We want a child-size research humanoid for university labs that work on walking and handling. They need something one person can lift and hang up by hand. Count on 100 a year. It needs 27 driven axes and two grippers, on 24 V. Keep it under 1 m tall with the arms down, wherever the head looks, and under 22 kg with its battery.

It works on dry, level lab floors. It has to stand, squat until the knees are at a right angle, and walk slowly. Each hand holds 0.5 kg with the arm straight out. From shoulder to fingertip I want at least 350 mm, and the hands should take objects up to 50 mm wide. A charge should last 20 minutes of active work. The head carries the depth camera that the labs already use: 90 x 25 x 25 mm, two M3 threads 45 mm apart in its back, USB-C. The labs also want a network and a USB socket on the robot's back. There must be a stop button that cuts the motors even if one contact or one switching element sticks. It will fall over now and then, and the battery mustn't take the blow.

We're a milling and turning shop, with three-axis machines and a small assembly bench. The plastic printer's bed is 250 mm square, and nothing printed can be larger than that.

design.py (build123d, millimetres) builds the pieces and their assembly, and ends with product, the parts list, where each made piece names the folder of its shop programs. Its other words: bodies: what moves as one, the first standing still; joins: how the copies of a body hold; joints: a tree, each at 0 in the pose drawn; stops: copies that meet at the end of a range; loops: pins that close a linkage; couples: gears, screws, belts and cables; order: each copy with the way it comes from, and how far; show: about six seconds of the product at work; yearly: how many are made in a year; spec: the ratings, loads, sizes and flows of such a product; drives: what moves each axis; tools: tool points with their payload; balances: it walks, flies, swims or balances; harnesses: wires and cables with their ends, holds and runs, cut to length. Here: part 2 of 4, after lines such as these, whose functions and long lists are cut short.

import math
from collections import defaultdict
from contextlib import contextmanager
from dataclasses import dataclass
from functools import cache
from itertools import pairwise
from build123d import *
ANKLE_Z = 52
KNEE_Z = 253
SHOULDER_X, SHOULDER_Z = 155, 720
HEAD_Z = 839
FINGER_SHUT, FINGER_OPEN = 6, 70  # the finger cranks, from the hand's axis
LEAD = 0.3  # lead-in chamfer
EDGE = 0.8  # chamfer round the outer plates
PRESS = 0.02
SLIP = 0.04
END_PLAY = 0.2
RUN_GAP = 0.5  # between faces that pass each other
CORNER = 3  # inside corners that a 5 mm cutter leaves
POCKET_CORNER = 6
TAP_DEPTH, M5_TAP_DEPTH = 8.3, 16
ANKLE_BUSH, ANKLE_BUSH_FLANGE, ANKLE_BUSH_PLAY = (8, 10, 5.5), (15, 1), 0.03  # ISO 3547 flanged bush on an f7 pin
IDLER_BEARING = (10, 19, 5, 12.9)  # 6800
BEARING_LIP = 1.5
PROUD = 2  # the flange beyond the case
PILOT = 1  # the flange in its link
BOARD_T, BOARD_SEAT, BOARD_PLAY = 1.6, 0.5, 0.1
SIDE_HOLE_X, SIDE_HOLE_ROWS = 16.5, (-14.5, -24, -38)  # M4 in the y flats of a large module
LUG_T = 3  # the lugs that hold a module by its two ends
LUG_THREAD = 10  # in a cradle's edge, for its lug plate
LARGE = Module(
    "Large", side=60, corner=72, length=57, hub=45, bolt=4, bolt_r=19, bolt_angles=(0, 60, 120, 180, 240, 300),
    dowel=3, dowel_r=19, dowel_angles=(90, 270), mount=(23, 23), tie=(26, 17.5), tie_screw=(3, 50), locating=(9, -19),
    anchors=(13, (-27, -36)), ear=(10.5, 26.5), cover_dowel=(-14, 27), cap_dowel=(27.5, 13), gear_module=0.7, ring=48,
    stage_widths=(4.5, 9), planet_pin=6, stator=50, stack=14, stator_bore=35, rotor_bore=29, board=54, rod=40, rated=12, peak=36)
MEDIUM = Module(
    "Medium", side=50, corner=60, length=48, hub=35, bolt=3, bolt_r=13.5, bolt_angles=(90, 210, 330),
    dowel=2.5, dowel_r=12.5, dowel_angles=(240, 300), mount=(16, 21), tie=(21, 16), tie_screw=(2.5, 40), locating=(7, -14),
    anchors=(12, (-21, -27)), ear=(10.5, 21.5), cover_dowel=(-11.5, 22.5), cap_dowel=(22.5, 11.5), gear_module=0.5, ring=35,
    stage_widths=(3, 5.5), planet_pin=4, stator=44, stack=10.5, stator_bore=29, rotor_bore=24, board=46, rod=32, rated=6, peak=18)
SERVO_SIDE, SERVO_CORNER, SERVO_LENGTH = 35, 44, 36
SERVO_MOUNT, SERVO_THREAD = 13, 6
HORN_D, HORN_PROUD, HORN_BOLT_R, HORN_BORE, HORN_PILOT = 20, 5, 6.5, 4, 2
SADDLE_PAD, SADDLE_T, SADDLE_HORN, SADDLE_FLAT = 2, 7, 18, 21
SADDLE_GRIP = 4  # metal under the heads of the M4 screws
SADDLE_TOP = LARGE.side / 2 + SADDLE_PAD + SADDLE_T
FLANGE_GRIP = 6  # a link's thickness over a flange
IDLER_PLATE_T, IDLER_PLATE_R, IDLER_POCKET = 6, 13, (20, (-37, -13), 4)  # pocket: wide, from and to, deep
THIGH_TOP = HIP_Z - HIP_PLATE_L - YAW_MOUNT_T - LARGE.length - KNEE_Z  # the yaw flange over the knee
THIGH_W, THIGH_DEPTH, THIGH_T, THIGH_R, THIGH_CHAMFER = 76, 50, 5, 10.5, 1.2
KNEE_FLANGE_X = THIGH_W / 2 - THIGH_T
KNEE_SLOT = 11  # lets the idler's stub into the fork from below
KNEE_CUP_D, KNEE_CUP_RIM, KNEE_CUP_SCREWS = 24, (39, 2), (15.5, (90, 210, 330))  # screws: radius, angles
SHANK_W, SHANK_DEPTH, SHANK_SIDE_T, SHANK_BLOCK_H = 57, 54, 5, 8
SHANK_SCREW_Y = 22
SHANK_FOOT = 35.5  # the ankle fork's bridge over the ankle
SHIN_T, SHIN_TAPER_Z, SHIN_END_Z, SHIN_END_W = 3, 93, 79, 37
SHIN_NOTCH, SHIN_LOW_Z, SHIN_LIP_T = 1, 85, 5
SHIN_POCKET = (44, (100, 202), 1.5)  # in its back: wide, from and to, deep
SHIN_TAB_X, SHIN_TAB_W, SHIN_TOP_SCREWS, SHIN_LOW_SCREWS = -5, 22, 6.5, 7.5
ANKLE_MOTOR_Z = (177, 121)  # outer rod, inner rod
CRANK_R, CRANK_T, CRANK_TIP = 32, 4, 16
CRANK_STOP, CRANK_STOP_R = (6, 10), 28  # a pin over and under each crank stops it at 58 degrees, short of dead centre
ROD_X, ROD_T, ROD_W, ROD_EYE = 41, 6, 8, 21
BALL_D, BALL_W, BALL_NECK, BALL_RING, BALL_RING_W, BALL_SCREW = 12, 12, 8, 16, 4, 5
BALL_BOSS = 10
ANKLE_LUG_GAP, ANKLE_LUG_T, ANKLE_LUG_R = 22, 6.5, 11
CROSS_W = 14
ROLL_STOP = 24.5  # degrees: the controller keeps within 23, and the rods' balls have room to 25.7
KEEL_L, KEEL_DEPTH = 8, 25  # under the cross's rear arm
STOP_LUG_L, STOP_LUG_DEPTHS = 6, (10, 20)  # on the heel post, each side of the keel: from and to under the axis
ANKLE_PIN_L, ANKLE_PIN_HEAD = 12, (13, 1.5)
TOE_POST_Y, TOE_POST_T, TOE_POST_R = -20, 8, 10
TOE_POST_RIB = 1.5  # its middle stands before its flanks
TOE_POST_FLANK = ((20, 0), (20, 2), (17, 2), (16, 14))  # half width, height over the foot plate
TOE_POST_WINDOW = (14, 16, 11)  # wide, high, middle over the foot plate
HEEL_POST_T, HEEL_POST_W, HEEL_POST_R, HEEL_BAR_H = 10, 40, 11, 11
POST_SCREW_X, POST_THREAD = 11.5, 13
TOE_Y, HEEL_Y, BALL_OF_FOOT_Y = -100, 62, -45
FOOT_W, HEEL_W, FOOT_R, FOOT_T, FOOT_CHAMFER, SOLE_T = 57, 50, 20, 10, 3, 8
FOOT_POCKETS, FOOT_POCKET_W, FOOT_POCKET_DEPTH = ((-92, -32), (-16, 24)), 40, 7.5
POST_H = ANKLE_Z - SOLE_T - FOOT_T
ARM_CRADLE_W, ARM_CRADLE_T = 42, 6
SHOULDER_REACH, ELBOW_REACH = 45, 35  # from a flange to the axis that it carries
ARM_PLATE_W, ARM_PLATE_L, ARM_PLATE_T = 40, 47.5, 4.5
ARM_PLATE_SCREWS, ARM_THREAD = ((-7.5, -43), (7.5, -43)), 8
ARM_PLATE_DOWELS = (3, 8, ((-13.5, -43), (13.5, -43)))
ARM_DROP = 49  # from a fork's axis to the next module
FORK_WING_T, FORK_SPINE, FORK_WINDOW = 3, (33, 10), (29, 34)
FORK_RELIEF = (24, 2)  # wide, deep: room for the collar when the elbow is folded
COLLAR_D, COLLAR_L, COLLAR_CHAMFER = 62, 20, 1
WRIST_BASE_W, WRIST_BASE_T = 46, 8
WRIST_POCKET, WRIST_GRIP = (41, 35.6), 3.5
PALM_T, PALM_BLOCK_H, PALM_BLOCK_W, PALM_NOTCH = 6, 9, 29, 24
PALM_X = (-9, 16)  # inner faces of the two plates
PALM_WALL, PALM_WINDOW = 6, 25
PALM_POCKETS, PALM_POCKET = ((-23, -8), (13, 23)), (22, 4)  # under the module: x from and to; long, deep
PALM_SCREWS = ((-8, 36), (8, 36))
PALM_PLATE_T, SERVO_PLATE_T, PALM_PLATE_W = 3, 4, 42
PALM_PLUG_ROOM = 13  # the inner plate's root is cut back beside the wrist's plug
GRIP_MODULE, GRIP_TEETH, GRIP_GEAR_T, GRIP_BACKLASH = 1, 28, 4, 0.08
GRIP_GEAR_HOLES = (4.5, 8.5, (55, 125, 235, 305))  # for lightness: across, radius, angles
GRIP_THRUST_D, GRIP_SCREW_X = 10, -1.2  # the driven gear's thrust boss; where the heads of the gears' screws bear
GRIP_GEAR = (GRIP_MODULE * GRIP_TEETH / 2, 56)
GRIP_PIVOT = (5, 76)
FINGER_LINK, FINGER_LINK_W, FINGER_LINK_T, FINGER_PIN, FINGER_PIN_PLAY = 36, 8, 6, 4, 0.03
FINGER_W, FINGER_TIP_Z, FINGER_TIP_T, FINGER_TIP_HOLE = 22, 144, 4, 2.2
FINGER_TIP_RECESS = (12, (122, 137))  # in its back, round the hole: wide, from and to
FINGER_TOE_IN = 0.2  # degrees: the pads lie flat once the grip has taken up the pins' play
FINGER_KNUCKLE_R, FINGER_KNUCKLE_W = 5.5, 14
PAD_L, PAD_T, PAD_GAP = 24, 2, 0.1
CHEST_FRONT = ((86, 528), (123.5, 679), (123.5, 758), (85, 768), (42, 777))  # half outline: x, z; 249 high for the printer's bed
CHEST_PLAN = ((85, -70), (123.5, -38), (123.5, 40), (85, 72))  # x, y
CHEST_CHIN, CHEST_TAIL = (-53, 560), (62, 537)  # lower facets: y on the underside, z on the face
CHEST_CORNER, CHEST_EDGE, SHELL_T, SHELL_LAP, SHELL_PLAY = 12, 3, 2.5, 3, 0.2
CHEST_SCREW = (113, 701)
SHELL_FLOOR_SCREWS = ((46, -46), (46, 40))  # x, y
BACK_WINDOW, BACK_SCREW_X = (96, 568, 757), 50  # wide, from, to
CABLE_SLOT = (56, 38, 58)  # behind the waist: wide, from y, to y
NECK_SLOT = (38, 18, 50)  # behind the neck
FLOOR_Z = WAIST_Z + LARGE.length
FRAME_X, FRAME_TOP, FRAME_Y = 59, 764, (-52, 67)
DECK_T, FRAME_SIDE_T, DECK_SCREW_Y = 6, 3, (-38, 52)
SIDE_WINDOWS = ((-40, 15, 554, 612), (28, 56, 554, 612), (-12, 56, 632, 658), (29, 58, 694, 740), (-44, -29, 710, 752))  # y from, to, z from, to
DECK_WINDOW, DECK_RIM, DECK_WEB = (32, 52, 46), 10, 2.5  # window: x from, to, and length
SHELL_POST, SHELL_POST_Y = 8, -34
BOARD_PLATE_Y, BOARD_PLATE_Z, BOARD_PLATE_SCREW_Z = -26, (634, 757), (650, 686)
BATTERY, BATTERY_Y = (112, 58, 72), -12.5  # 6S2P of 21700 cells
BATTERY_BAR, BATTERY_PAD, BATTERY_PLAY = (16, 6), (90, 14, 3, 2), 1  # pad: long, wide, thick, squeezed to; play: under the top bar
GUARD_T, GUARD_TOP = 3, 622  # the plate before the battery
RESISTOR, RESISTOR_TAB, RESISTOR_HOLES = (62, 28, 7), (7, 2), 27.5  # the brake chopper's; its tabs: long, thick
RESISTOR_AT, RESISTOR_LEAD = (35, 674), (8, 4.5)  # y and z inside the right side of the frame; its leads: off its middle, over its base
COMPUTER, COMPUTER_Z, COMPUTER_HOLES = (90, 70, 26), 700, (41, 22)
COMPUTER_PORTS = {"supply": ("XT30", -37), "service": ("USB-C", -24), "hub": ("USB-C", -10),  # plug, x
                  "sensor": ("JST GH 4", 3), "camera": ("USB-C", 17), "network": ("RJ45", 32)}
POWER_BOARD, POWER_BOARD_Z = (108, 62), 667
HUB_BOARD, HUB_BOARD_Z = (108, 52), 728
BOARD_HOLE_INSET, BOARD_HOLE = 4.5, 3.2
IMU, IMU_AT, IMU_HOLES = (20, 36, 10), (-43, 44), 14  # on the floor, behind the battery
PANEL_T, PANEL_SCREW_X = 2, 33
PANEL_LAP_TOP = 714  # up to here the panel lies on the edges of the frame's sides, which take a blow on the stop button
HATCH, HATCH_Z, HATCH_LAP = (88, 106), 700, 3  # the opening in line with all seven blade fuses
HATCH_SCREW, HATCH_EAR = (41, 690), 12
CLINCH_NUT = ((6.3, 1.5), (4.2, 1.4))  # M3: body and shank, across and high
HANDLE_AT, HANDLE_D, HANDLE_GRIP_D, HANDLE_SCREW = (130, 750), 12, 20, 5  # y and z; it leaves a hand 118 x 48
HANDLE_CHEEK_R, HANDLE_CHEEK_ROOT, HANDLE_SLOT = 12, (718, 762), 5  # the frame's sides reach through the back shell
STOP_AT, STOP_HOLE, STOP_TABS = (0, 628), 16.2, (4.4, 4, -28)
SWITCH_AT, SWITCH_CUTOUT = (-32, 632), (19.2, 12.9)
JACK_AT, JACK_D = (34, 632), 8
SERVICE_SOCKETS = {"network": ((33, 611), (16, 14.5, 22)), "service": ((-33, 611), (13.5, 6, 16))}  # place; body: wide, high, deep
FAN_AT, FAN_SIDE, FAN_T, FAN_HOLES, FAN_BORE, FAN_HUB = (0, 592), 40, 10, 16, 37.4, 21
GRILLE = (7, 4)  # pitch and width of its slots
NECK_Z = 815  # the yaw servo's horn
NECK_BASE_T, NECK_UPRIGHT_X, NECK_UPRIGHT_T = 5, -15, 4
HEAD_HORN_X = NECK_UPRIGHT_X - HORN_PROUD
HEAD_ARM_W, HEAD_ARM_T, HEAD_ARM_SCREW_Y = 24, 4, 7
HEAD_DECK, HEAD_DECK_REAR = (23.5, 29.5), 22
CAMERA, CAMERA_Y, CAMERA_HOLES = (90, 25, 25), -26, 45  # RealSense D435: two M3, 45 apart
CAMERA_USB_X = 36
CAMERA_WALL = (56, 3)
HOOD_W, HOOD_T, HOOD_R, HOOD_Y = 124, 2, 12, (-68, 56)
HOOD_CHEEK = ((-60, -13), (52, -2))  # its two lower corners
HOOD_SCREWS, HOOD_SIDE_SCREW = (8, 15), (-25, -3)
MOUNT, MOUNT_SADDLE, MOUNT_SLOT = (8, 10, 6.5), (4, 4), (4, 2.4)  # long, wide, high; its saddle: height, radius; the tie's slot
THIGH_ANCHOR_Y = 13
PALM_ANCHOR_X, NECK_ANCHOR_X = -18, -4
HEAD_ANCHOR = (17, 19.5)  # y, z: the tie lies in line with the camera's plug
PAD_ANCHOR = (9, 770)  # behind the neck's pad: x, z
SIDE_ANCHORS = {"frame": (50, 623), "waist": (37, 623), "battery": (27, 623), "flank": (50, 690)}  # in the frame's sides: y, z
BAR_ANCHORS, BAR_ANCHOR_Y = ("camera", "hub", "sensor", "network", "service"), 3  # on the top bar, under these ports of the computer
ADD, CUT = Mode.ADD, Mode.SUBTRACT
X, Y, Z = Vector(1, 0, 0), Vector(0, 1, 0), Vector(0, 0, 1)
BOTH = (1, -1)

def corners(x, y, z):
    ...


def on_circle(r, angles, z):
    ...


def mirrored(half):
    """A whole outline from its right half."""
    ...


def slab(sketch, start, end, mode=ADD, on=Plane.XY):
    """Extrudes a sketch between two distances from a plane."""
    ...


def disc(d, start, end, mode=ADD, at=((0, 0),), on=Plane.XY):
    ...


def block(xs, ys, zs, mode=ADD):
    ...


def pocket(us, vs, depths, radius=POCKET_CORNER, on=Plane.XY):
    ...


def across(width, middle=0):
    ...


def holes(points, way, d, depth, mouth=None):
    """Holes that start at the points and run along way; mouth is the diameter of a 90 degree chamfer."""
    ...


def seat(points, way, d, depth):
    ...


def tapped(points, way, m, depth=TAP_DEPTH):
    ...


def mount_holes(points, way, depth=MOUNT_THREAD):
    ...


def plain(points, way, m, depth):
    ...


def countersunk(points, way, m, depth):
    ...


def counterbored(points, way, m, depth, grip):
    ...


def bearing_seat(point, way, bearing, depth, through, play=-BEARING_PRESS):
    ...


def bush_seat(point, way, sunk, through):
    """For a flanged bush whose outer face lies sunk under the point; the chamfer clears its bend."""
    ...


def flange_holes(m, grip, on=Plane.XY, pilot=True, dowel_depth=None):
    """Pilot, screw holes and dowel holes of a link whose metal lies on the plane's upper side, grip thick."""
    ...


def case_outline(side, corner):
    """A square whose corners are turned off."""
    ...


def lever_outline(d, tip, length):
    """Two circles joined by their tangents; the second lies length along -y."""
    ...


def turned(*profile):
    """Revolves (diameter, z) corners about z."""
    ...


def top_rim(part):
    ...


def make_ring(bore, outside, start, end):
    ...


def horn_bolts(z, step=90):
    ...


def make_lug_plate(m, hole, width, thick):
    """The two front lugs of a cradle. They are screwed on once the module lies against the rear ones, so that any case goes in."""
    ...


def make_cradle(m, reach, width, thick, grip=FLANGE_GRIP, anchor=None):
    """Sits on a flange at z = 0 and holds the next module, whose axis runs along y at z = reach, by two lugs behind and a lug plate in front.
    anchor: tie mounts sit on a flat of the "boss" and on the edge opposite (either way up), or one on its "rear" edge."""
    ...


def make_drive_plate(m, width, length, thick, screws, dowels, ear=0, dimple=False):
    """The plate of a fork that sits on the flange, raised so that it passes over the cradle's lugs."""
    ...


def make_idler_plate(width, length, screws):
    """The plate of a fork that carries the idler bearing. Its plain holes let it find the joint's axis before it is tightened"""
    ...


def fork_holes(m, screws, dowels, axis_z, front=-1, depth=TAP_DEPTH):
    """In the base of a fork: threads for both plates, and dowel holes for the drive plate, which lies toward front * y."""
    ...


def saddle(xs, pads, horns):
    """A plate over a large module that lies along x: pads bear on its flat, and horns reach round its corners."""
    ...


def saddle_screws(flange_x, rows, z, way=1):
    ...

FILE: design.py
def make_thigh_fork():
    """A U from the hip yaw flange to the knee, whose axis is x: flange on +x, idler cup on -x.
    With the cup off, the shank shifts off its dowels and drops out through the slot."""
    top = THIGH_TOP - PILOT
    with BuildPart() as fork:
        with BuildSketch(Plane.XZ):
            RectangleRounded(THIGH_W, 2 * top, THIGH_R)
            RectangleRounded(THIGH_W - 2 * THIGH_T, 2 * (top - THIGH_T), THIGH_R - THIGH_T, mode=CUT)
        extrude(amount=THIGH_DEPTH / 2, both=True)
        with BuildPart(mode=Mode.INTERSECT) as bevelled:
            with BuildSketch(Plane.YZ):
                SlotCenterPoint((0, top), (0, 0), THIGH_DEPTH)
            extrude(amount=THIGH_W / 2, both=True)
            chamfer(bevelled.edges().filter_by(Axis.X, reverse=True), THIGH_CHAMFER)
        disc(LARGE.boss, top, THIGH_TOP + PILOT)
        flange_holes(LARGE, FLANGE_GRIP, Plane((0, 0, THIGH_TOP), X, -Z))
        flange_holes(LARGE, THIGH_T, Plane((KNEE_FLANGE_X, 0, 0), Y, X), pilot=False)
        holes([(-THIGH_W / 2, 0, 0)], X, KNEE_CUP_RIM[0] + END_PLAY, KNEE_CUP_RIM[1])
        seat([(KNEE_CUP_RIM[1] - THIGH_W / 2, 0, 0)], X, KNEE_CUP_D, THIGH_T)
        block((-THIGH_W / 2, 0), across(KNEE_SLOT), (-THIGH_DEPTH, 0), CUT)
        tapped([(-THIGH_W / 2, y, z) for y, z, _ in on_circle(*KNEE_CUP_SCREWS, 0)], X, 2.5, THIGH_T)
        mount_holes([(0, j * THIGH_ANCHOR_Y, THIGH_TOP) for j in BOTH], -Z, FLANGE_GRIP)
    return fork.part


def make_knee_cup():
    """Reaches through the thigh fork and holds the knee's idler bearing"""
    (rim, rim_t), body = KNEE_CUP_RIM, KNEE_CUP_D - SLIP
    length = THIGH_W - THIGH_T - LARGE.length - LUG_T - RUN_GAP
    with BuildPart() as cup:
        turned((0, 0), (rim, 0), (rim, rim_t), (body, rim_t), (body, length - LEAD), (body - 2 * LEAD, length), (0, length))
        bearing_seat((0, 0, length), -Z, IDLER_BEARING, IDLER_BEARING[2], length)
        countersunk(on_circle(*KNEE_CUP_SCREWS, 0), Z, 2.5, rim_t)
    return cup.part


def make_knee_saddle():
    """Top of the shank, under the knee module. Its z runs from the knee toward the ankle."""
    end, foot = KNEE_FLANGE_X - PROUD, SADDLE_TOP + SHANK_BLOCK_H
    with BuildPart() as piece:
        saddle((-SHANK_W / 2, end), [(-MEDIUM.half, end)], [(end - SADDLE_HORN, end)])
        block(across(2 * MEDIUM.half), across(SHANK_DEPTH), (SADDLE_TOP, foot))
        pocket(across(MEDIUM.half), across(SIDE_HOLE_X), (0, foot))
        counterbored(saddle_screws(KNEE_FLANGE_X, (1, 2), foot), -Z, 4, foot - LARGE.side / 2, SADDLE_GRIP)
        for s in BOTH:  # either edge may be the front, so that both legs take the same saddle
            pocket(across(SHIN_TAB_W + 2 * CORNER, SHIN_TAB_X), (s * SHANK_DEPTH / 2, s * SHANK_DEPTH), (0, SADDLE_TOP), CORNER)
            tapped([(SHIN_TAB_X + i * SHIN_TOP_SCREWS, s * SHANK_DEPTH / 2, SADDLE_TOP - SADDLE_T / 2 + RUN_GAP) for i in BOTH], -s * Y, 3, 7)
            tapped([(s * MEDIUM.half, j * SHANK_SCREW_Y, foot - SHANK_BLOCK_H / 2) for j in BOTH], -s * X, 3)
    return piece.part


SHANK_TOP, SHANK_END = KNEE_Z - SADDLE_TOP, ANKLE_Z + SHANK_FOOT
SHANK_SCREWS = [(j * SHANK_SCREW_Y, z) for j in BOTH for z in (SHANK_TOP - SHANK_BLOCK_H / 2, SHANK_END + SHANK_BLOCK_H / 2)]
ANKLE_MOTOR_SCREWS = [(x, z + y) for z in ANKLE_MOTOR_Z for x, y, _ in corners(*MEDIUM.mount, 0)]
CRANK_STOPS = {z: [z + j * CRANK_STOP_R for j in BOTH] for z in ANKLE_MOTOR_Z}


def make_shank_side():
    """Holds one ankle module by its front and the other by its rear. Its y is the height over the floor."""
    with BuildPart() as side:
        with BuildSketch():
            with Locations((0, (SHANK_TOP + SHANK_END) / 2)):
                Rectangle(SHANK_DEPTH, SHANK_TOP - SHANK_END)
            with Locations(*[(0, z) for z in ANKLE_MOTOR_Z]):
                Circle(MEDIUM.boss / 2 + 2 * RUN_GAP, mode=CUT)
        extrude(amount=SHANK_SIDE_T)
        countersunk([(x, y, SHANK_SIDE_T) for x, y in SHANK_SCREWS + ANKLE_MOTOR_SCREWS], -Z, 3, SHANK_SIDE_T)
        holes([(0, z, 0) for z in sorted(set(sum(CRANK_STOPS.values(), [])))], Z, CRANK_STOP[0] - PRESS, SHANK_SIDE_T)
    return side.part


def shin_screws(side):
    return [*((side * SHIN_TAB_X + i * SHIN_TOP_SCREWS, SHANK_TOP + SADDLE_T / 2 - RUN_GAP, SHIN_T) for i in BOTH),
            *((i * SHIN_LOW_SCREWS, SHIN_LOW_Z, SHIN_T) for i in BOTH)]


def make_shin_plate(side):
    with BuildPart() as shin:
        with BuildSketch():
            Polygon(*mirrored([(SHIN_END_W / 2, SHIN_END_Z), (SHANK_W / 2, SHIN_TAPER_Z), (SHANK_W / 2, SHANK_TOP - END_PLAY)]), align=None)
            with Locations((SHIN_TAB_X, SHANK_TOP)):
                RectangleRounded(SHIN_TAB_W, 2 * SADDLE_T, EDGE)
            with Locations((0, SHIN_END_Z + SHIN_NOTCH - POCKET_CORNER)):
                RectangleRounded(ANKLE_LUG_GAP, 2 * POCKET_CORNER, CORNER, mode=CUT)
            if side < 0:
                mirror(about=Plane.YZ, mode=Mode.REPLACE)
        extrude(amount=SHIN_T, dir=Z)
        chamfer(top_rim(shin).filter_by(lambda e: abs(e.center().X) > SHIN_END_W / 2 and e.center().Y < SHANK_TOP - SHIN_T), EDGE)
        pocket(across(SHIN_POCKET[0]), SHIN_POCKET[1], (0, SHIN_POCKET[2]))
        countersunk(shin_screws(side), -Z, 3, SHIN_T)
    return shin.part


def make_ankle_fork():
    """Foot of the shank: a bridge with two lugs for the ankle's pitch bushes."""
    middle, outer = SHANK_FOOT + SHANK_BLOCK_H / 2, ANKLE_LUG_GAP / 2 + ANKLE_LUG_T
    with BuildPart() as fork:
        block(across(2 * MEDIUM.half), across(SHANK_DEPTH), across(SHANK_BLOCK_H, middle))
        pocket(across(ANKLE_LUG_GAP - 2), across(2 * SIDE_HOLE_X - CORNER), across(SHANK_BLOCK_H, middle))
        with BuildSketch(Plane.YZ.offset(ANKLE_LUG_GAP / 2), Plane.YZ.offset(-outer)):
            Circle(ANKLE_LUG_R)
            Rectangle(2 * ANKLE_LUG_R, SHANK_FOOT, align=(Align.CENTER, Align.MIN))
        extrude(amount=ANKLE_LUG_T)
        for s in BOTH:
            bush_seat((s * outer, 0, 0), -s * X, 0, ANKLE_LUG_T)
            tapped([(s * MEDIUM.half, j * SHANK_SCREW_Y, middle) for j in BOTH], -s * X, 3)
        block(across(SHIN_END_W), (-SHANK_DEPTH / 2, SHIN_LIP_T - SHANK_DEPTH / 2), (SHIN_LOW_Z - ANKLE_Z - CORNER, SHANK_FOOT))
        tapped([(i * SHIN_LOW_SCREWS, -SHANK_DEPTH / 2, SHIN_LOW_Z - ANKLE_Z) for i in BOTH], Y, 3, SHIN_LIP_T)
    return fork.part


HEEL_POST_Y = CRANK_R - HEEL_POST_T / 2
POST_PIVOT = 7  # from a post's inner face to the head of its pin
PITCH_PIVOTS = [s * (ANKLE_LUG_GAP / 2 + ANKLE_LUG_T) * X for s in BOTH]  # under the pins' heads
ROLL_PIVOTS = [(TOE_POST_Y - POST_PIVOT) * Y, (HEEL_POST_Y + POST_PIVOT) * Y]
ANKLE_PIN_D = ANKLE_BUSH[0] - ANKLE_BUSH_PLAY
BALL_SEAT_X = ROD_X - BALL_W / 2


def make_ankle_cross():
    """Its keel ends the foot's roll, at any pitch, between the lugs of the heel post."""
    half, front, rear = ANKLE_LUG_GAP / 2 - END_PLAY, TOE_POST_Y + END_PLAY, HEEL_POST_Y - END_PLAY
    with BuildPart() as cross:
        with BuildSketch() as plan:
            Rectangle(2 * half, CROSS_W)
            with Locations((0, (front + rear) / 2)):
                Rectangle(CROSS_W, rear - front)
            fillet([v for v in plan.vertices() if max(abs(v.X), abs(v.Y)) < CROSS_W / 2 + END_PLAY], CORNER)
        extrude(amount=CROSS_W / 2, both=True)
        block(across(CROSS_W), (rear - KEEL_L, rear), (-KEEL_DEPTH, 0))
        for end, pivot in zip((half * X, -half * X, front * Y, rear * Y), PITCH_PIVOTS + ROLL_PIVOTS):
            way = -end.normalized()
            seat([end], way, ANKLE_PIN_D + PRESS / 2, ANKLE_PIN_L - (pivot - end).length)
            tapped([pivot + ANKLE_PIN_L * way], way, 4)
    return cross.part


def make_ankle_pin():
    """Hollow: a screw draws it onto the floor of its seat in the cross."""
    (head, head_t), shank = ANKLE_PIN_HEAD, ANKLE_PIN_D
    with BuildPart() as pin:
        turned((0, head_t), (head, head_t), (head, 0), (shank, 0), (shank, LEAD - ANKLE_PIN_L), (shank - 2 * LEAD, -ANKLE_PIN_L), (0, -ANKLE_PIN_L))
        countersunk([(0, 0, head_t)], -Z, 4, head_t + ANKLE_PIN_L)
    return pin.part


def post_features(thick, rib=0):
    """Bush seat, window and the two threads by which a post stands on the foot plate."""
    wide, high, middle = TOE_POST_WINDOW
    bush_seat((0, 0, thick + rib), -Z, thick + rib - POST_PIVOT, thick + rib)
    pocket(across(wide), across(high, middle - POST_H), (0, thick + rib), CORNER)
    tapped([(i * POST_SCREW_X, -POST_H, thick / 2) for i in BOTH], Y, 4, POST_THREAD)


def make_toe_post():
    with BuildPart() as post:
        with BuildSketch():
            Circle(TOE_POST_R)
            Polygon(*mirrored([*((x, h - POST_H) for x, h in TOE_POST_FLANK), (TOE_POST_R, 0)]), align=None)
        extrude(amount=TOE_POST_T)
        with BuildSketch():
            Circle(TOE_POST_R)
            Rectangle(2 * TOE_POST_R, POST_H, align=(Align.CENTER, Align.MAX))
        extrude(amount=TOE_POST_T + TOE_POST_RIB)
        chamfer(top_rim(post), EDGE)
        post_features(TOE_POST_T, TOE_POST_RIB)
    return post.part


def make_heel_post():
    """Rear bearing of the ankle's roll axis, with the bar on whose ends the balls of the two rods are clamped, and the two lugs that stop the roll."""
    lean = math.radians(ROLL_STOP)
    flank = [(CROSS_W / 2 / math.cos(lean) + depth * math.tan(lean), -depth) for depth in STOP_LUG_DEPTHS]
    with BuildPart() as post:
        with BuildSketch():
            Circle(HEEL_POST_R)
            RectangleRounded(2 * BALL_SEAT_X, HEEL_BAR_H, (HEEL_BAR_H - BALL_NECK) / 2)
            Rectangle(HEEL_POST_W, POST_H, align=(Align.CENTER, Align.MAX))
        extrude(amount=HEEL_POST_T)
        with BuildSketch():
            Polygon(*flank, *((HEEL_POST_W / 2, y) for _, y in reversed(flank)), align=None)
            mirror(about=Plane.YZ)
        extrude(amount=STOP_LUG_L, dir=-Z)
        post_features(HEEL_POST_T)
        for s in BOTH:
            tapped([(s * BALL_SEAT_X, 0, HEEL_POST_T / 2)], -s * X, BALL_SCREW, M5_TAP_DEPTH)
    return post.part


def foot_outline():
    with BuildSketch(mode=Mode.PRIVATE) as outline:
        Polygon(*mirrored([(FOOT_W / 2, TOE_Y), (FOOT_W / 2, BALL_OF_FOOT_Y), (HEEL_W / 2, 0), (HEEL_W / 2, HEEL_Y)]), align=None)
        fillet(outline.vertices(), FOOT_R)
    return outline.sketch


FOOT_SCREWS = [(i * POST_SCREW_X, y, 0) for i in BOTH for y in (TOE_POST_Y - TOE_POST_T / 2, CRANK_R)]


def make_foot_plate():
    with BuildPart() as foot:
        slab(foot_outline(), 0, FOOT_T)
        chamfer(top_rim(foot), FOOT_CHAMFER)
        for ys in FOOT_POCKETS:
            pocket(across(FOOT_POCKET_W), ys, (0, FOOT_POCKET_DEPTH), FOOT_R - POCKET_CORNER)
        countersunk(FOOT_SCREWS, Z, 4, FOOT_T)
    return foot.part


def make_sole():
    with BuildPart() as sole:
        slab(foot_outline(), 0, SOLE_T)
    return sole.part


CRANK_INNER = SHANK_SIDE_T + RUN_GAP - PROUD


def make_ankle_crank():
    top, pin_top = CRANK_INNER + CRANK_T, BALL_SEAT_X - MEDIUM.half - PROUD
    with BuildPart() as crank:
        slab(lever_outline(MEDIUM.boss, CRANK_TIP, CRANK_R), CRANK_INNER, top)
        disc(MEDIUM.boss, -PILOT, CRANK_INNER)
        disc(BALL_BOSS, top, pin_top, at=[(0, -CRANK_R)])
        flange_holes(MEDIUM, top)
        tapped([(0, -CRANK_R, pin_top)], -Z, BALL_SCREW, pin_top - CRANK_INNER)
    return crank.part


def make_ankle_rod(length):
    with BuildPart() as rod:
        with BuildSketch() as outline:
            Rectangle(ROD_W, length, align=(Align.CENTER, Align.MAX))
            with Locations((0, 0), (0, -length)):
                Circle(ROD_EYE / 2)
            fillet([v for v in outline.vertices() if abs(abs(v.X) - ROD_W / 2) < PRESS], POCKET_CORNER)
        extrude(amount=ROD_T / 2, both=True)
        eyes = [(0, 0, ROD_T / 2), (0, -length, ROD_T / 2)]
        seat(eyes, -Z, BALL_RING - PRESS, (ROD_T + BALL_RING_W) / 2)
        holes(eyes, -Z, BALL_RING - BEARING_LIP, ROD_T)
    return rod.part


def make_rod_ball():
    with BuildPart() as ball:
        Sphere(BALL_D / 2)
        disc(BALL_NECK, *across(BALL_W))
        disc(BALL_SCREW + SLIP, *across(BALL_W), CUT)
    return ball.part


def make_rod_ball_ring():
    with BuildPart() as ring:
        disc(BALL_RING, *across(BALL_RING_W))
        Sphere(BALL_D / 2 + SLIP, mode=CUT)
    return ring.part


# ================================================================ arms
def make_arm_cradle(reach):
    return make_cradle(MEDIUM, reach, ARM_CRADLE_W, ARM_CRADLE_T, anchor="boss" if reach == SHOULDER_REACH else "rear")


def make_arm_lug_plate():
    return make_lug_plate(MEDIUM, MEDIUM.mount, ARM_CRADLE_W, ARM_CRADLE_T)


def make_arm_plate(dimple):
    return make_drive_plate(MEDIUM, ARM_PLATE_W, ARM_PLATE_L, ARM_PLATE_T, ARM_PLATE_SCREWS, ARM_PLATE_DOWELS, dimple=dimple)


def make_arm_idler_plate():
    return make_idler_plate(2 * IDLER_PLATE_R, ARM_PLATE_L, ARM_PLATE_SCREWS)


def make_fork_base():
    """Closes the fork of a shoulder or an elbow, and carries the next module by its rear face."""
    wide, high = FORK_SPINE
    with BuildPart() as base:
        slab(case_outline(MEDIUM.side, MEDIUM.corner + 2 * RUN_GAP), 0, FORK_WING_T)
        block(across(wide), across(2 * MEDIUM.span), (0, high))
        pocket(*map(across, FORK_WINDOW), (0, high))
        countersunk(corners(*reversed(MEDIUM.mount), FORK_WING_T), -Z, 3, FORK_WING_T)
        for s in BOTH:
            pocket((s * (MEDIUM.side / 2 - FORK_RELIEF[1]), s * MEDIUM.side), across(FORK_RELIEF[0]), (0, FORK_WING_T))
        fork_holes(MEDIUM, ARM_PLATE_SCREWS, ARM_PLATE_DOWELS, ARM_DROP, depth=ARM_THREAD)
    return base.part


def make_arm_collar():
    """The round sleeve over the front of the upper-arm module."""
    front = LUG_T - PROUD
    with BuildPart() as collar:
        disc(COLLAR_D, front - COLLAR_L, front)
        chamfer(top_rim(collar), COLLAR_CHAMFER)
        slab(case_outline(MEDIUM.side + 3 * END_PLAY, MEDIUM.corner + END_PLAY), front - COLLAR_L, -PROUD, CUT)
        disc(MEDIUM.boss + 2 * RUN_GAP, -PROUD, front, CUT)
        countersunk(corners(*MEDIUM.mount, front), -Z, 3, LUG_T)
    return collar.part


def make_wrist_base():
    with BuildPart() as base:
        with BuildSketch():
            RectangleRounded(WRIST_BASE_W, 2 * MEDIUM.span, CORNER)
        extrude(amount=WRIST_BASE_T)
        disc(MEDIUM.boss, -PILOT, 0)
        disc(2 * MEDIUM.bolt_r - 3 * MEDIUM.bolt, 0, WRIST_BASE_T, CUT)
        pocket(*map(across, WRIST_POCKET), (WRIST_GRIP, WRIST_BASE_T))
        flange_holes(MEDIUM, WRIST_GRIP)
        fork_holes(MEDIUM, ARM_PLATE_SCREWS, ARM_PLATE_DOWELS, ARM_PLATE_L, 1, ARM_THREAD)
    return base.part


# ================================================================ gripper
PALM_FOOT = MEDIUM.side / 2 + PALM_T
FINGER_SHIFT = (FINGER_LINK * math.sin(math.radians(FINGER_SHUT)), FINGER_LINK * math.cos(math.radians(FINGER_SHUT)))
KNUCKLES = [(y + FINGER_SHIFT[0], z + FINGER_SHIFT[1]) for y, z in (GRIP_GEAR, GRIP_PIVOT)]
GRIP_HORN_X = PALM_X[1] + SERVO_PLATE_T - HORN_PROUD
GRIP_CRANK_X = GRIP_HORN_X - GRIP_GEAR_T
GRIP_PINS = [(j * y, z) for y, z in (GRIP_GEAR, GRIP_PIVOT) for j in BOTH]


def make_palm(side):
    """Holds the wrist module by two lugs and a lug plate, with a notch for its plug, and carries the gripper's plates."""
    flat, margin = MEDIUM.side / 2, MEDIUM.bolt + 1
    front, inner, rear = side * MEDIUM.half, -side * MEDIUM.half, -side * (MEDIUM.half + LUG_T)
    hole_z, hole_x = MEDIUM.mount
    with BuildPart() as palm:
        block(across(MEDIUM.side), (rear, front), (flat, PALM_FOOT))
        block(PALM_X, across(PALM_BLOCK_W), (PALM_FOOT, PALM_FOOT + PALM_BLOCK_H))
        pocket((PALM_X[0] + PALM_WALL, PALM_X[1] - PALM_WALL), across(PALM_WINDOW), (0, PALM_FOOT + PALM_BLOCK_H), CORNER)
        for xs in PALM_POCKETS:
            pocket(xs, across(PALM_POCKET[0]), (flat, flat + PALM_POCKET[1]), CORNER)
        for s, x in zip(BOTH, PALM_X):
            block((s * (hole_x - margin), s * flat), (rear, inner), (hole_z - margin, flat))
            pocket(across(PALM_NOTCH), (s * PALM_BLOCK_W / 2, s * MEDIUM.side), (0, PALM_FOOT), CORNER)
            tapped([(x, y, z) for y, z in PALM_SCREWS], s * X, 3, PALM_WALL)
        countersunk([(i * hole_x, rear, hole_z) for i in BOTH], side * Y, 3, LUG_T)
        tapped([(i * hole_x, front, flat + PALM_T / 2) for i in BOTH], -side * Y, 3, LUG_THREAD)
        mount_holes([(PALM_ANCHOR_X, rear, flat + PALM_T / 2)], side * Y)
    return palm.part


def make_palm_lug_plate():
    return make_lug_plate(MEDIUM, MEDIUM.mount[::-1], MEDIUM.side, PALM_T)


def palm_outline():
    tip = GRIP_PIVOT[1] + FINGER_KNUCKLE_R
    with BuildSketch(mode=Mode.PRIVATE) as outline:
        Polygon(*mirrored([(PALM_PLATE_W / 2, PALM_FOOT), (PALM_PLATE_W / 2, GRIP_GEAR[1] + HORN_D / 2), (GRIP_PIVOT[0] + FINGER_KNUCKLE_R, tip)]), align=None)
        fillet([v for v in outline.vertices() if v.Y > GRIP_GEAR[1]], CORNER)
    return outline.sketch


def make_palm_plate():
    with BuildPart() as plate:
        slab(palm_outline(), 0, PALM_PLATE_T)
        for s in BOTH:
            pocket((s * PALM_BLOCK_W / 2, s * PALM_PLATE_W), (0, PALM_FOOT + PALM_PLUG_ROOM), (0, PALM_PLATE_T), CORNER)
        seat([(y, z, 0) for y, z in GRIP_PINS], Z, FINGER_PIN + FINGER_PIN_PLAY, PALM_PLATE_T)
        countersunk([(y, z, PALM_PLATE_T) for y, z in PALM_SCREWS], -Z, 3, PALM_PLATE_T)
    return plate.part


def make_servo_plate(side):
    """The outer palm plate: the fingers' pivots stand in it, and the servo on it, over the front finger's gear."""
    centre = (side * GRIP_GEAR[0], GRIP_GEAR[1])
    with BuildPart() as plate:
        with BuildSketch():
            add(palm_outline())
            with Locations(centre):
                add(case_outline(SERVO_SIDE, SERVO_CORNER))
                Circle(HORN_D / 2 + RUN_GAP, mode=CUT)
        extrude(amount=SERVO_PLATE_T)
        disc(GRIP_THRUST_D, GRIP_HORN_X + END_PLAY - PALM_X[1], 0, at=[(-centre[0], centre[1])])
        holes([(*p, SERVO_PLATE_T) for p in GRIP_PINS if p != centre], -Z, FINGER_PIN - PRESS, HORN_PROUD)
        countersunk([(y, z, SERVO_PLATE_T) for y, z in PALM_SCREWS], -Z, 3, SERVO_PLATE_T)
        countersunk([Vector(p) + Vector(centre) for p in corners(SERVO_MOUNT, SERVO_MOUNT, 0)], Z, 2.5, SERVO_PLATE_T)
    return plate.part


def make_grip_gear(driven, bore=FINGER_PIN + FINGER_PIN_PLAY):
    """Involute spur gear, 20 degrees. The driven one is tapped for its crank, half a tooth further round."""
    pitch, pressure = GRIP_GEAR[0], math.radians(20)
    base, root, tip = pitch * math.cos(pressure), pitch - 1.25 * GRIP_MODULE, pitch + GRIP_MODULE
    involute = lambda r: math.tan(math.acos(base / r)) - math.acos(base / r)
    half = lambda r: (math.pi * GRIP_MODULE / 2 - GRIP_BACKLASH) / (2 * pitch) + involute(pitch) - involute(max(r, base))
    flank = lambda r, s: (r * math.cos(half(r)), s * r * math.sin(half(r)))
    with BuildSketch() as tooth:
        with BuildLine():
            for s in BOTH:
                ThreePointArc(flank(base, s), flank(pitch, s), flank(tip, s))
            Line(flank(tip, 1), flank(tip, -1))
            Polyline(flank(base, 1), flank(root - RUN_GAP, 1), flank(root - RUN_GAP, -1), flank(base, -1))
        make_face()
    with BuildPart() as gear:
        with BuildSketch():
            Circle(root)
            with PolarLocations(0, GRIP_TEETH):
                add(tooth.sketch)
        extrude(amount=GRIP_GEAR_T, dir=Z)
        seat([(0, 0, GRIP_GEAR_T)], -Z, bore, GRIP_GEAR_T)
        holes(on_circle(*GRIP_GEAR_HOLES[1:], 0), Z, GRIP_GEAR_HOLES[0], GRIP_GEAR_T)
        if driven:
            tapped(on_circle(HORN_BOLT_R, (DRIVEN_GEAR_TURN, 180 + DRIVEN_GEAR_TURN), 0), Z, 2.5, GRIP_GEAR_T)
        else:
            plain(horn_bolts(0, 180), Z, 2.5, GRIP_GEAR_T)
    return gear.part


DRIVEN_GEAR_TURN = 180 / GRIP_TEETH

def make_finger_crank():
    low = PALM_X[0] + END_PLAY
    with BuildPart() as crank:
        with BuildSketch() as outline:
            add(lever_outline(FINGER_LINK_W, FINGER_LINK_W, FINGER_LINK))
            Circle(HORN_D / 2)
            fillet([v for v in outline.vertices() if -HORN_D < v.Y < -FINGER_LINK_W], CORNER)
        extrude(amount=FINGER_LINK_T / 2, both=True)
        disc(HORN_D, -FINGER_LINK_T / 2, GRIP_CRANK_X)
        disc(FINGER_LINK_W - 2 * RUN_GAP, low, 0)
        seat([(0, 0, GRIP_CRANK_X), (0, -FINGER_LINK, FINGER_LINK_T / 2)], -Z, FINGER_PIN + FINGER_PIN_PLAY, GRIP_CRANK_X - low)
        counterbored(horn_bolts(-FINGER_LINK_T / 2, 180), Z, 2.5, GRIP_CRANK_X + FINGER_LINK_T / 2, GRIP_CRANK_X - GRIP_SCREW_X)
    return crank.part


def make_finger_link():
    low, high = PALM_X[0] + END_PLAY, PALM_X[1] - END_PLAY
    with BuildPart() as link:
        slab(lever_outline(FINGER_LINK_W, FINGER_LINK_W, FINGER_LINK), *across(FINGER_LINK_T))
        disc(FINGER_LINK_W, low, high)
        seat([(0, 0, high), (0, -FINGER_LINK, FINGER_LINK_T / 2)], -Z, FINGER_PIN + FINGER_PIN_PLAY, high - low)
    return link.part


def make_finger():
    (y1, z1), (y2, z2) = KNUCKLES
    face, root = PAD_GAP / 2 + PAD_T, FINGER_TIP_Z - PAD_L
    with BuildPart() as finger:
        with BuildSketch():
            SlotCenterPoint(((y1 + y2) / 2, (z1 + z2) / 2), (y1, z1), 2 * FINGER_KNUCKLE_R)
            Polygon((face + (FINGER_TIP_Z - z2) * math.tan(math.radians(FINGER_TOE_IN)), z2), (y2 + CORNER, z2), (face + FINGER_TIP_T, FINGER_TIP_Z), (face, FINGER_TIP_Z), align=None)
        extrude(amount=FINGER_W / 2, both=True)
        for s in BOTH:
            block((0, FINGER_LINK), (0, root), (s * FINGER_KNUCKLE_W / 2, s * FINGER_W), CUT)
        holes([(face, root + PAD_L / 2, 0)], X, FINGER_TIP_HOLE, FINGER_LINK)
        pocket(FINGER_TIP_RECESS[1], across(FINGER_TIP_RECESS[0]), (face + FINGER_TIP_T, FINGER_LINK), CORNER, Plane.YZ)
        pocket((0, root - RUN_GAP), across(FINGER_LINK_T + END_PLAY), (0, FINGER_LINK), CORNER, Plane.YZ)
        holes([(y, z, -FINGER_W / 2) for y, z in KNUCKLES], Z, FINGER_PIN - PRESS, FINGER_W)
    return finger.part


def make_pad(long, wide, thick):
    with BuildPart() as pad:
        with BuildSketch():
            RectangleRounded(long, wide, BEARING_LIP)
        extrude(amount=thick)
    return pad.part


# ================================================================ neck and head
def horn_holes(thick):
    """Pilot and screw holes of a bracket that lies on a servo's horn at z = 0."""
    turned((0, 0), (HORN_BORE, 0), (HORN_BORE, LEAD - HORN_PILOT), (HORN_BORE - 2 * LEAD, -HORN_PILOT), (0, -HORN_PILOT))
    countersunk(horn_bolts(thick), -Z, 2.5, thick)


def make_neck_bracket():
    """An L on the yaw servo's horn, whose upright holds the pitch servo by its front."""
    rise, outer = HEAD_Z - NECK_Z, NECK_UPRIGHT_X - NECK_UPRIGHT_T
    with BuildPart() as bracket:
        block((outer, SERVO_SIDE / 2), across(SERVO_SIDE), (0, NECK_BASE_T))
        with BuildSketch(Plane.YZ.offset(outer)):
            Rectangle(SERVO_SIDE, rise, align=(Align.CENTER, Align.MIN))
            with Locations((0, rise)):
                add(case_outline(SERVO_SIDE, SERVO_CORNER))
                Circle(HORN_D / 2 + RUN_GAP, mode=CUT)
        extrude(amount=NECK_UPRIGHT_T)
        countersunk([(outer, y, rise + z) for y, z, _ in corners(SERVO_MOUNT, SERVO_MOUNT, 0)], X, 2.5, NECK_UPRIGHT_T)
        horn_holes(NECK_BASE_T)
        mount_holes([(NECK_ANCHOR_X, SERVO_SIDE / 2, NECK_BASE_T / 2)], -Y)
    return bracket.part


HEAD_ARM_SCREWS = [(j * HEAD_ARM_SCREW_Y, sum(HEAD_DECK) / 2) for j in BOTH]


def make_head_arm():
    with BuildPart() as arm:
        with BuildSketch():
            Circle(HEAD_ARM_W / 2)
            Rectangle(HEAD_ARM_W, HEAD_DECK[1], align=(Align.CENTER, Align.MIN))
        extrude(amount=HEAD_ARM_T)
        horn_holes(HEAD_ARM_T)
        plain([(y, z, 0) for y, z in HEAD_ARM_SCREWS], Z, 3, HEAD_ARM_T)
    return arm.part


CAMERA_SCREWS = [(i * CAMERA_HOLES / 2, CAMERA_Y + CAMERA_WALL[1], CAMERA[2] / 2) for i in BOTH]


def make_head_bracket():
    """A deck for the hood, with a wall in front for the camera, and an arm behind the camera's plug for its lead."""
    (wide, thick), arm = CAMERA_WALL, across(MOUNT[1], CAMERA_USB_X)
    with BuildPart() as bracket:
        block((-wide / 2, arm[1]), (CAMERA_Y, HEAD_DECK_REAR), HEAD_DECK)
        pocket((-wide, HEAD_HORN_X), (CAMERA_Y + thick, wide), HEAD_DECK)
        pocket((HEAD_ARM_W / 2, arm[0]), (CAMERA_Y + MOUNT[1], wide), HEAD_DECK)
        block(arm, across(MOUNT[1], HEAD_ANCHOR[0]), (HEAD_ANCHOR[1], HEAD_DECK[0]))
        mount_holes([(CAMERA_USB_X, *HEAD_ANCHOR)], Z)
        block(across(wide), (CAMERA_Y, CAMERA_Y + thick), (CAMERA[2] / 4, HEAD_DECK[1]))
        plain(CAMERA_SCREWS, -Y, 3, thick)
        tapped([(HEAD_HORN_X, y, z) for y, z in HEAD_ARM_SCREWS], X, 3)
        tapped(corners(*HOOD_SCREWS, HEAD_DECK[0]), Z, 3, HEAD_DECK[1] - HEAD_DECK[0])
    return bracket.part


def make_hood():
    """One sheet, bent down on both sides."""
    top, bend = HEAD_DECK[1] + HOOD_T, HEAD_DECK[1] - HOOD_R
    with BuildPart() as hood:
        with BuildSketch(Plane.XZ):
            RectangleRounded(HOOD_W, 2 * top, HOOD_R + HOOD_T)
            RectangleRounded(HOOD_W - 2 * HOOD_T, 2 * HEAD_DECK[1], HOOD_R, mode=CUT)
        extrude(amount=HOOD_W, both=True)
        with BuildSketch(Plane.YZ) as cheek:
            Polygon(*HOOD_CHEEK, (HOOD_Y[1], bend), (HOOD_Y[1], top), (HOOD_Y[0], top), (HOOD_Y[0], bend), align=None)
            fillet(cheek.vertices().sort_by(Axis.Y)[:2], POCKET_CORNER)
        extrude(amount=HOOD_W, both=True, mode=Mode.INTERSECT)
        plain(corners(*HOOD_SCREWS, top), -Z, 3, HOOD_T)
        plain([(-HOOD_W / 2, *HOOD_SIDE_SCREW)], X, 3, HOOD_W)
    return hood.part


def make_camera():
    """Its back lies on y = 0, and it looks along -y."""
    wide, deep, high = CAMERA
    with BuildPart() as camera:
        with BuildSketch(Plane.XZ):
            SlotOverall(wide, high)
        extrude(amount=deep)
        fillet(camera.faces().sort_by(Axis.Y)[0].edges(), 2)
        tapped([(i * CAMERA_HOLES / 2, 0, 0) for i in BOTH], -Y, 3, 4)
        holes([(0, -deep / 2, -high / 2)], Z, 6.35, 6)  # 1/4-20 tripod thread
        pocket(across(9, CAMERA_USB_X), across(3.4), (0, 7), 1.5, Plane.XZ)  # USB-C socket
    return camera.part


# ================================================================ torso frame
FRONT_VIEW = Plane.XZ  # x and z as in the robot; distances count toward -y
DECK_Z = (FLOOR_Z + DECK_T / 2, FRAME_TOP - DECK_T / 2)
NECK_FOOT = NECK_Z - HORN_PROUD - SERVO_LENGTH
BATTERY_Z = FLOOR_Z + DECK_T
BAR_Z = BATTERY_Z + BATTERY[2] + BATTERY_PLAY
# The inner faces of the bars round the battery. The padded front and rear ones clamp it; with the front one off it slides out freely
TOP_BAR = Plane.XY.offset(BAR_Z)
REAR_BAR, FRONT_BAR = (Plane((0, BATTERY_Y + s * (BATTERY[1] / 2 + BATTERY_PAD[3]), BATTERY_Z + BATTERY[2] / 2), X, s * Y) for s in BOTH)
DECK_SCREWS = [[(y, z) for y in DECK_SCREW_Y] for z in DECK_Z]
BOARD_PLATE_SCREWS = [(BOARD_PLATE_Y + DECK_T / 2, z) for z in BOARD_PLATE_SCREW_Z]
BAR_HOLES = [(j * BATTERY_BAR[0] / 4, BATTERY_BAR[1] / 2) for j in BOTH]
PANEL_SCREWS = [(i * PANEL_SCREW_X, z) for i in BOTH for z in DECK_Z]
PANEL_FACE = FRAME_Y[1] + PANEL_T
GUARD_SCREWS = [(i * PANEL_SCREW_X, DECK_Z[0], GUARD_T) for i in BOTH]
HATCH_SCREWS = [(*p, 0) for p in mirrored([HATCH_SCREW])]
IMU_SCREWS = [(IMU_AT[0], IMU_AT[1] + j * IMU_HOLES) for j in BOTH]
FAN_SCREWS = [(FAN_AT[0] + x, FAN_AT[1] + z) for x, z, _ in corners(FAN_HOLES, FAN_HOLES, 0)]


def bar_screws(*bars):
    return [tuple(bar.from_local_coords((0, *p)))[1:] for bar in bars for p in BAR_HOLES]


def board_holes(size, z=0):
    return corners(size[0] / 2 - BOARD_HOLE_INSET, size[1] / 2 - BOARD_HOLE_INSET, z)


def deck(slot):
    """A plate across the frame from z = 0 up, with its cable slot and the threads in its edges."""
    block(across(2 * FRAME_X), FRAME_Y, (0, DECK_T))
    pocket(across(slot[0]), slot[1:], (0, DECK_T))
    for s in BOTH:
        pocket((s * DECK_WINDOW[0], s * DECK_WINDOW[1]), across(DECK_WINDOW[2]), (0, DECK_T))
        tapped([(s * FRAME_X, y, DECK_T / 2) for y in DECK_SCREW_Y], -s * X, 3)
    tapped([(i * PANEL_SCREW_X, FRAME_Y[1], DECK_T / 2) for i in BOTH], -Y, 3)


def make_torso_floor():
    with BuildPart() as floor:
        deck(CABLE_SLOT)
        pocket(across(LARGE.side), across(LARGE.side), (LUG_T, DECK_T))  # keeps the screws off the cells
        countersunk(corners(*LARGE.mount, LUG_T), -Z, 4, DECK_T)
        disc(2 * LARGE.bolt_r, 0, DECK_T, CUT)
        tapped([(x, y, 0) for x, y in IMU_SCREWS], Z, 3, DECK_T)
        tapped([(x, FRAME_Y[0], DECK_T / 2) for x, _, _ in GUARD_SCREWS], Y, 3)
        tapped([(i * x, y, 0) for i in BOTH for x, y in SHELL_FLOOR_SCREWS], Z, 3, DECK_T)
    return floor.part


def make_torso_top():
    pad = NECK_FOOT - FRAME_TOP + DECK_T
    with BuildPart() as top:
        deck(NECK_SLOT)
        block(across(SERVO_SIDE), across(SERVO_SIDE), (DECK_T, pad))
        disc(HORN_D, 0, pad, CUT)
        pocket(across(2 * (FRAME_X - DECK_RIM)), (SERVO_SIDE / 2 + DECK_RIM, FRAME_Y[1] - DECK_RIM), (0, DECK_T - DECK_WEB))
        pocket(across(2 * PANEL_SCREW_X), (FRAME_Y[0] + TAP_DEPTH, BOARD_PLATE_Y), (0, DECK_T))
        counterbored(corners(SERVO_MOUNT, SERVO_MOUNT, 0), Z, 2.5, pad, pad - 1)
        tapped([(i * BACK_SCREW_X, FRAME_Y[1], DECK_T / 2) for i in BOTH], -Y, 3)
        mount_holes([(i * PAD_ANCHOR[0], SERVO_SIDE / 2, PAD_ANCHOR[1] - FRAME_TOP + DECK_T) for i in BOTH], -Y)
    return top.part


def make_torso_side():
    """Its x and y are the robot's y and z. Its cheek carries the handle, and keeps the stop button off the floor when the robot lies on its back."""
    with BuildPart() as side:
        with BuildSketch():
            with Locations((sum(FRAME_Y) / 2, (FLOOR_Z + FRAME_TOP) / 2)):
                RectangleRounded(FRAME_Y[1] - FRAME_Y[0], FRAME_TOP - FLOOR_Z + CORNER, CORNER)
            (y, z), (low, high) = HANDLE_AT, HANDLE_CHEEK_ROOT
            with BuildSketch() as cheek:
                Polygon((FRAME_Y[1], low), (y + HANDLE_CHEEK_R, z - HANDLE_CHEEK_R), (y + HANDLE_CHEEK_R, high), (FRAME_Y[1], high), align=None)
                fillet(cheek.vertices().group_by(Axis.X)[-1], HANDLE_CHEEK_R)
            for y0, y1, z0, z1 in SIDE_WINDOWS:
                with Locations(((y0 + y1) / 2, (z0 + z1) / 2)):
                    RectangleRounded(y1 - y0, z1 - z0, POCKET_CORNER, mode=CUT)
        extrude(amount=FRAME_SIDE_T)
        shoulder, bars = [(y, SHOULDER_Z + z) for y, z, _ in corners(*MEDIUM.mount, 0)], bar_screws(TOP_BAR, REAR_BAR, FRONT_BAR)
        plain([(*p, 0) for p in (*DECK_SCREWS[0], *DECK_SCREWS[1], *BOARD_PLATE_SCREWS, *bars, *shoulder)], Z, 3, FRAME_SIDE_T)
        plain([(SHELL_POST_Y, CHEST_SCREW[1], 0)], Z, 4, FRAME_SIDE_T)
        plain([(*HANDLE_AT, 0)], Z, HANDLE_SCREW, FRAME_SIDE_T)
        mount_holes([(*p, 0) for p in SIDE_ANCHORS.values()], Z, FRAME_SIDE_T)
        tapped([(RESISTOR_AT[0] + j * RESISTOR_HOLES, RESISTOR_AT[1], 0) for j in BOTH], Z, 3, FRAME_SIDE_T)
    return side.part


def make_board_plate():
    """Stands across the frame: the computer on its front, power board and hub on its back."""
    with BuildPart() as plate:
        block(across(2 * FRAME_X), (0, DECK_T), BOARD_PLATE_Z)
        for size, z in ((POWER_BOARD, POWER_BOARD_Z), (HUB_BOARD, HUB_BOARD_Z)):
            pocket(across(2 * COMPUTER_HOLES[0] - 2 * DECK_T), across(size[1] - 2 * DECK_T, z), (-DECK_T, 0), on=FRONT_VIEW)
            tapped([(x, 0, z + v) for x, v, _ in board_holes(size)], Y, 3, DECK_T)
        plain([(x, 0, COMPUTER_Z + v) for x, v, _ in corners(*COMPUTER_HOLES, 0)], Y, 3, DECK_T)
        for s in BOTH:
            pocket((s * (FRAME_X - CORNER), 2 * s * FRAME_X), across(2 * SHELL_POST, CHEST_SCREW[1]), (-DECK_T, 0), CORNER, FRONT_VIEW)  # passes the post's screw
            tapped([(s * FRAME_X, DECK_T / 2, z) for z in BOARD_PLATE_SCREW_Z], -s * X, 3)
    return plate.part


def make_battery_bar():
    wide, thick = BATTERY_BAR
    with BuildPart() as bar:
        block(across(2 * FRAME_X), across(wide), (0, thick))
        for s in BOTH:
            tapped([(s * FRAME_X, *p) for p in BAR_HOLES], -s * X, 3)
        mount_holes([(COMPUTER_PORTS[port][1], BAR_ANCHOR_Y, thick) for port in BAR_ANCHORS], -Z, thick)
    return bar.part


def make_battery_guard():
    """Covers the pack's face. It lies on the front edges of the floor and the sides, which take a fall on the chest."""
    foot = FLOOR_Z + RUN_GAP  # the chest's bosses pass under it
    with BuildPart() as guard:
        with BuildSketch():
            with Locations((0, (foot + GUARD_TOP) / 2)):
                RectangleRounded(2 * (FRAME_X + FRAME_SIDE_T), GUARD_TOP - foot, CORNER)
            with Locations((0, DECK_Z[0])):
                SlotOverall(2 * (PANEL_SCREW_X + DECK_T), DECK_T + CORNER)
        extrude(amount=GUARD_T)
        countersunk(GUARD_SCREWS, -Z, 3, GUARD_T)
    return guard.part


def make_handle():
    with BuildPart() as rod:
        disc(HANDLE_D, *across(2 * FRAME_X))
        for s in BOTH:
            tapped([(0, 0, s * FRAME_X)], -s * Z, HANDLE_SCREW, M5_TAP_DEPTH)
    return rod.part


def make_handle_grip():
    return make_ring(HANDLE_D, HANDLE_GRIP_D, *across(2 * (FRAME_X - RUN_GAP)))


def make_shell_post():
    """Reaches from the frame's side to the chest shell's screw."""
    hole = CHEST_SCREW[0] - FRAME_X - FRAME_SIDE_T
    with BuildPart() as post:
        block((0, hole + SHELL_POST / 2), across(SHELL_POST), across(SHELL_POST))
        tapped([(0, 0, 0)], X, 4, POST_THREAD)
        tapped([(hole, -SHELL_POST / 2, 0)], Y, 3, SHELL_POST)
    return post.part


def make_rear_panel():
    """Its x and y are the robot's x and z; z = 0 is the outer face."""
    with BuildPart() as panel:
        with BuildSketch():
            with Locations((0, (FLOOR_Z + FRAME_TOP + CORNER) / 2)):
                RectangleRounded(2 * (FRAME_X - RUN_GAP), FRAME_TOP - FLOOR_Z, CORNER)
            with Locations((0, DECK_Z[0])):
                RectangleRounded(2 * (PANEL_SCREW_X + DECK_T), 2 * DECK_T, CORNER)
            with Locations((0, (FLOOR_Z + PANEL_LAP_TOP) / 2)):
                RectangleRounded(2 * (FRAME_X + FRAME_SIDE_T), PANEL_LAP_TOP - FLOOR_Z, CORNER)
            with Locations((0, HATCH_Z)):
                RectangleRounded(*HATCH, CORNER, mode=CUT)
            for s in BOTH:
                SlotCenterPoint((s * HATCH[0] / 2, HATCH_SCREW[1]), (s * HATCH_SCREW[0], HATCH_SCREW[1]), HATCH_EAR)
            with Locations(STOP_AT):
                Circle(STOP_HOLE / 2, mode=CUT)
            with Locations(JACK_AT):
                Circle(JACK_D / 2 + END_PLAY / 2, mode=CUT)
            with Locations(SWITCH_AT):
                Rectangle(*SWITCH_CUTOUT, mode=CUT)
            for spot, (wide, high, _) in SERVICE_SOCKETS.values():
                with Locations(spot):
                    Rectangle(wide + END_PLAY, high + END_PLAY, mode=CUT)
            for row in range(-2, 3):  # the fan's grille
                rise = row * GRILLE[0]
                with Locations((FAN_AT[0], FAN_AT[1] + rise)):
                    SlotOverall(round(2 * math.sqrt((FAN_BORE / 2) ** 2 - rise ** 2)) - CORNER, GRILLE[1], mode=CUT)
        extrude(amount=PANEL_T)
        countersunk([(*p, 0) for p in PANEL_SCREWS], Z, 3, PANEL_T)
        plain([(*p, 0) for p in FAN_SCREWS] + [(i * BACK_SCREW_X, DECK_Z[1], 0) for i in BOTH], Z, 3, PANEL_T)
        holes(HATCH_SCREWS, Z, CLINCH_NUT[1][0], PANEL_T)
    return panel.part


def make_fuse_hatch():
    """Lies on the rear panel within the back shell's window, and carries no wires."""
    with BuildPart() as hatch:
        with BuildSketch():
            with Locations((0, HATCH_Z)):
                RectangleRounded(*(side + 2 * HATCH_LAP for side in HATCH), CORNER + HATCH_LAP)
        extrude(amount=PANEL_T)
        plain(HATCH_SCREWS, Z, 3, PANEL_T)
    return hatch.part


def make_board(size):
    with BuildPart() as board:
        with BuildSketch():
            Rectangle(*size)
        extrude(amount=BOARD_T)
        holes(board_holes(size), Z, BOARD_HOLE, BOARD_T)
    return board.part


# ================================================================ chest
CHEST_BOTTOM, CHEST_TOP = CHEST_FRONT[0][1], CHEST_FRONT[-1][1]
CHEST_FACE, CHEST_BACK = CHEST_PLAN[0][1], CHEST_PLAN[-1][1]


@cache
def chest(inset):
    """The faceted body of the chest, inset from its skin: what its three views have in common."""
    far = CHEST_TOP + CHEST_CORNER
    (x0, y0), (x1, y1), (_, y2), (_, y3) = CHEST_PLAN
    with BuildPart() as body:
        with BuildSketch(FRONT_VIEW) as front:
            Polygon(*mirrored(CHEST_FRONT), align=None)
            fillet(front.vertices().group_by(Axis.Y)[0], CHEST_CORNER)
            if inset:
                offset(amount=-inset, kind=Kind.INTERSECTION)
        extrude(amount=far, both=True)
        with BuildSketch():
            Polygon(*mirrored([(x0, y0), (2 * x1 - x0, 2 * y1 - y0), (2 * x1 - x0, 2 * y2 - y3), (x0, y3)]), align=None)
            if inset:
                offset(amount=-inset, kind=Kind.INTERSECTION)
        extrude(amount=far, mode=Mode.INTERSECT)
        with BuildSketch(Plane.YZ):
            (chin_y, chin_z), (tail_y, tail_z) = CHEST_CHIN, CHEST_TAIL
            Polygon((y0, far), (y0, chin_z), (2 * chin_y - y0, 2 * CHEST_BOTTOM - chin_z),
                    (2 * tail_y - y3, 2 * CHEST_BOTTOM - tail_z), (y3, tail_z), (y3, far), align=None)
            if inset:
                offset(amount=-inset, kind=Kind.INTERSECTION)
        extrude(amount=far, both=True, mode=Mode.INTERSECT)
    return body.part
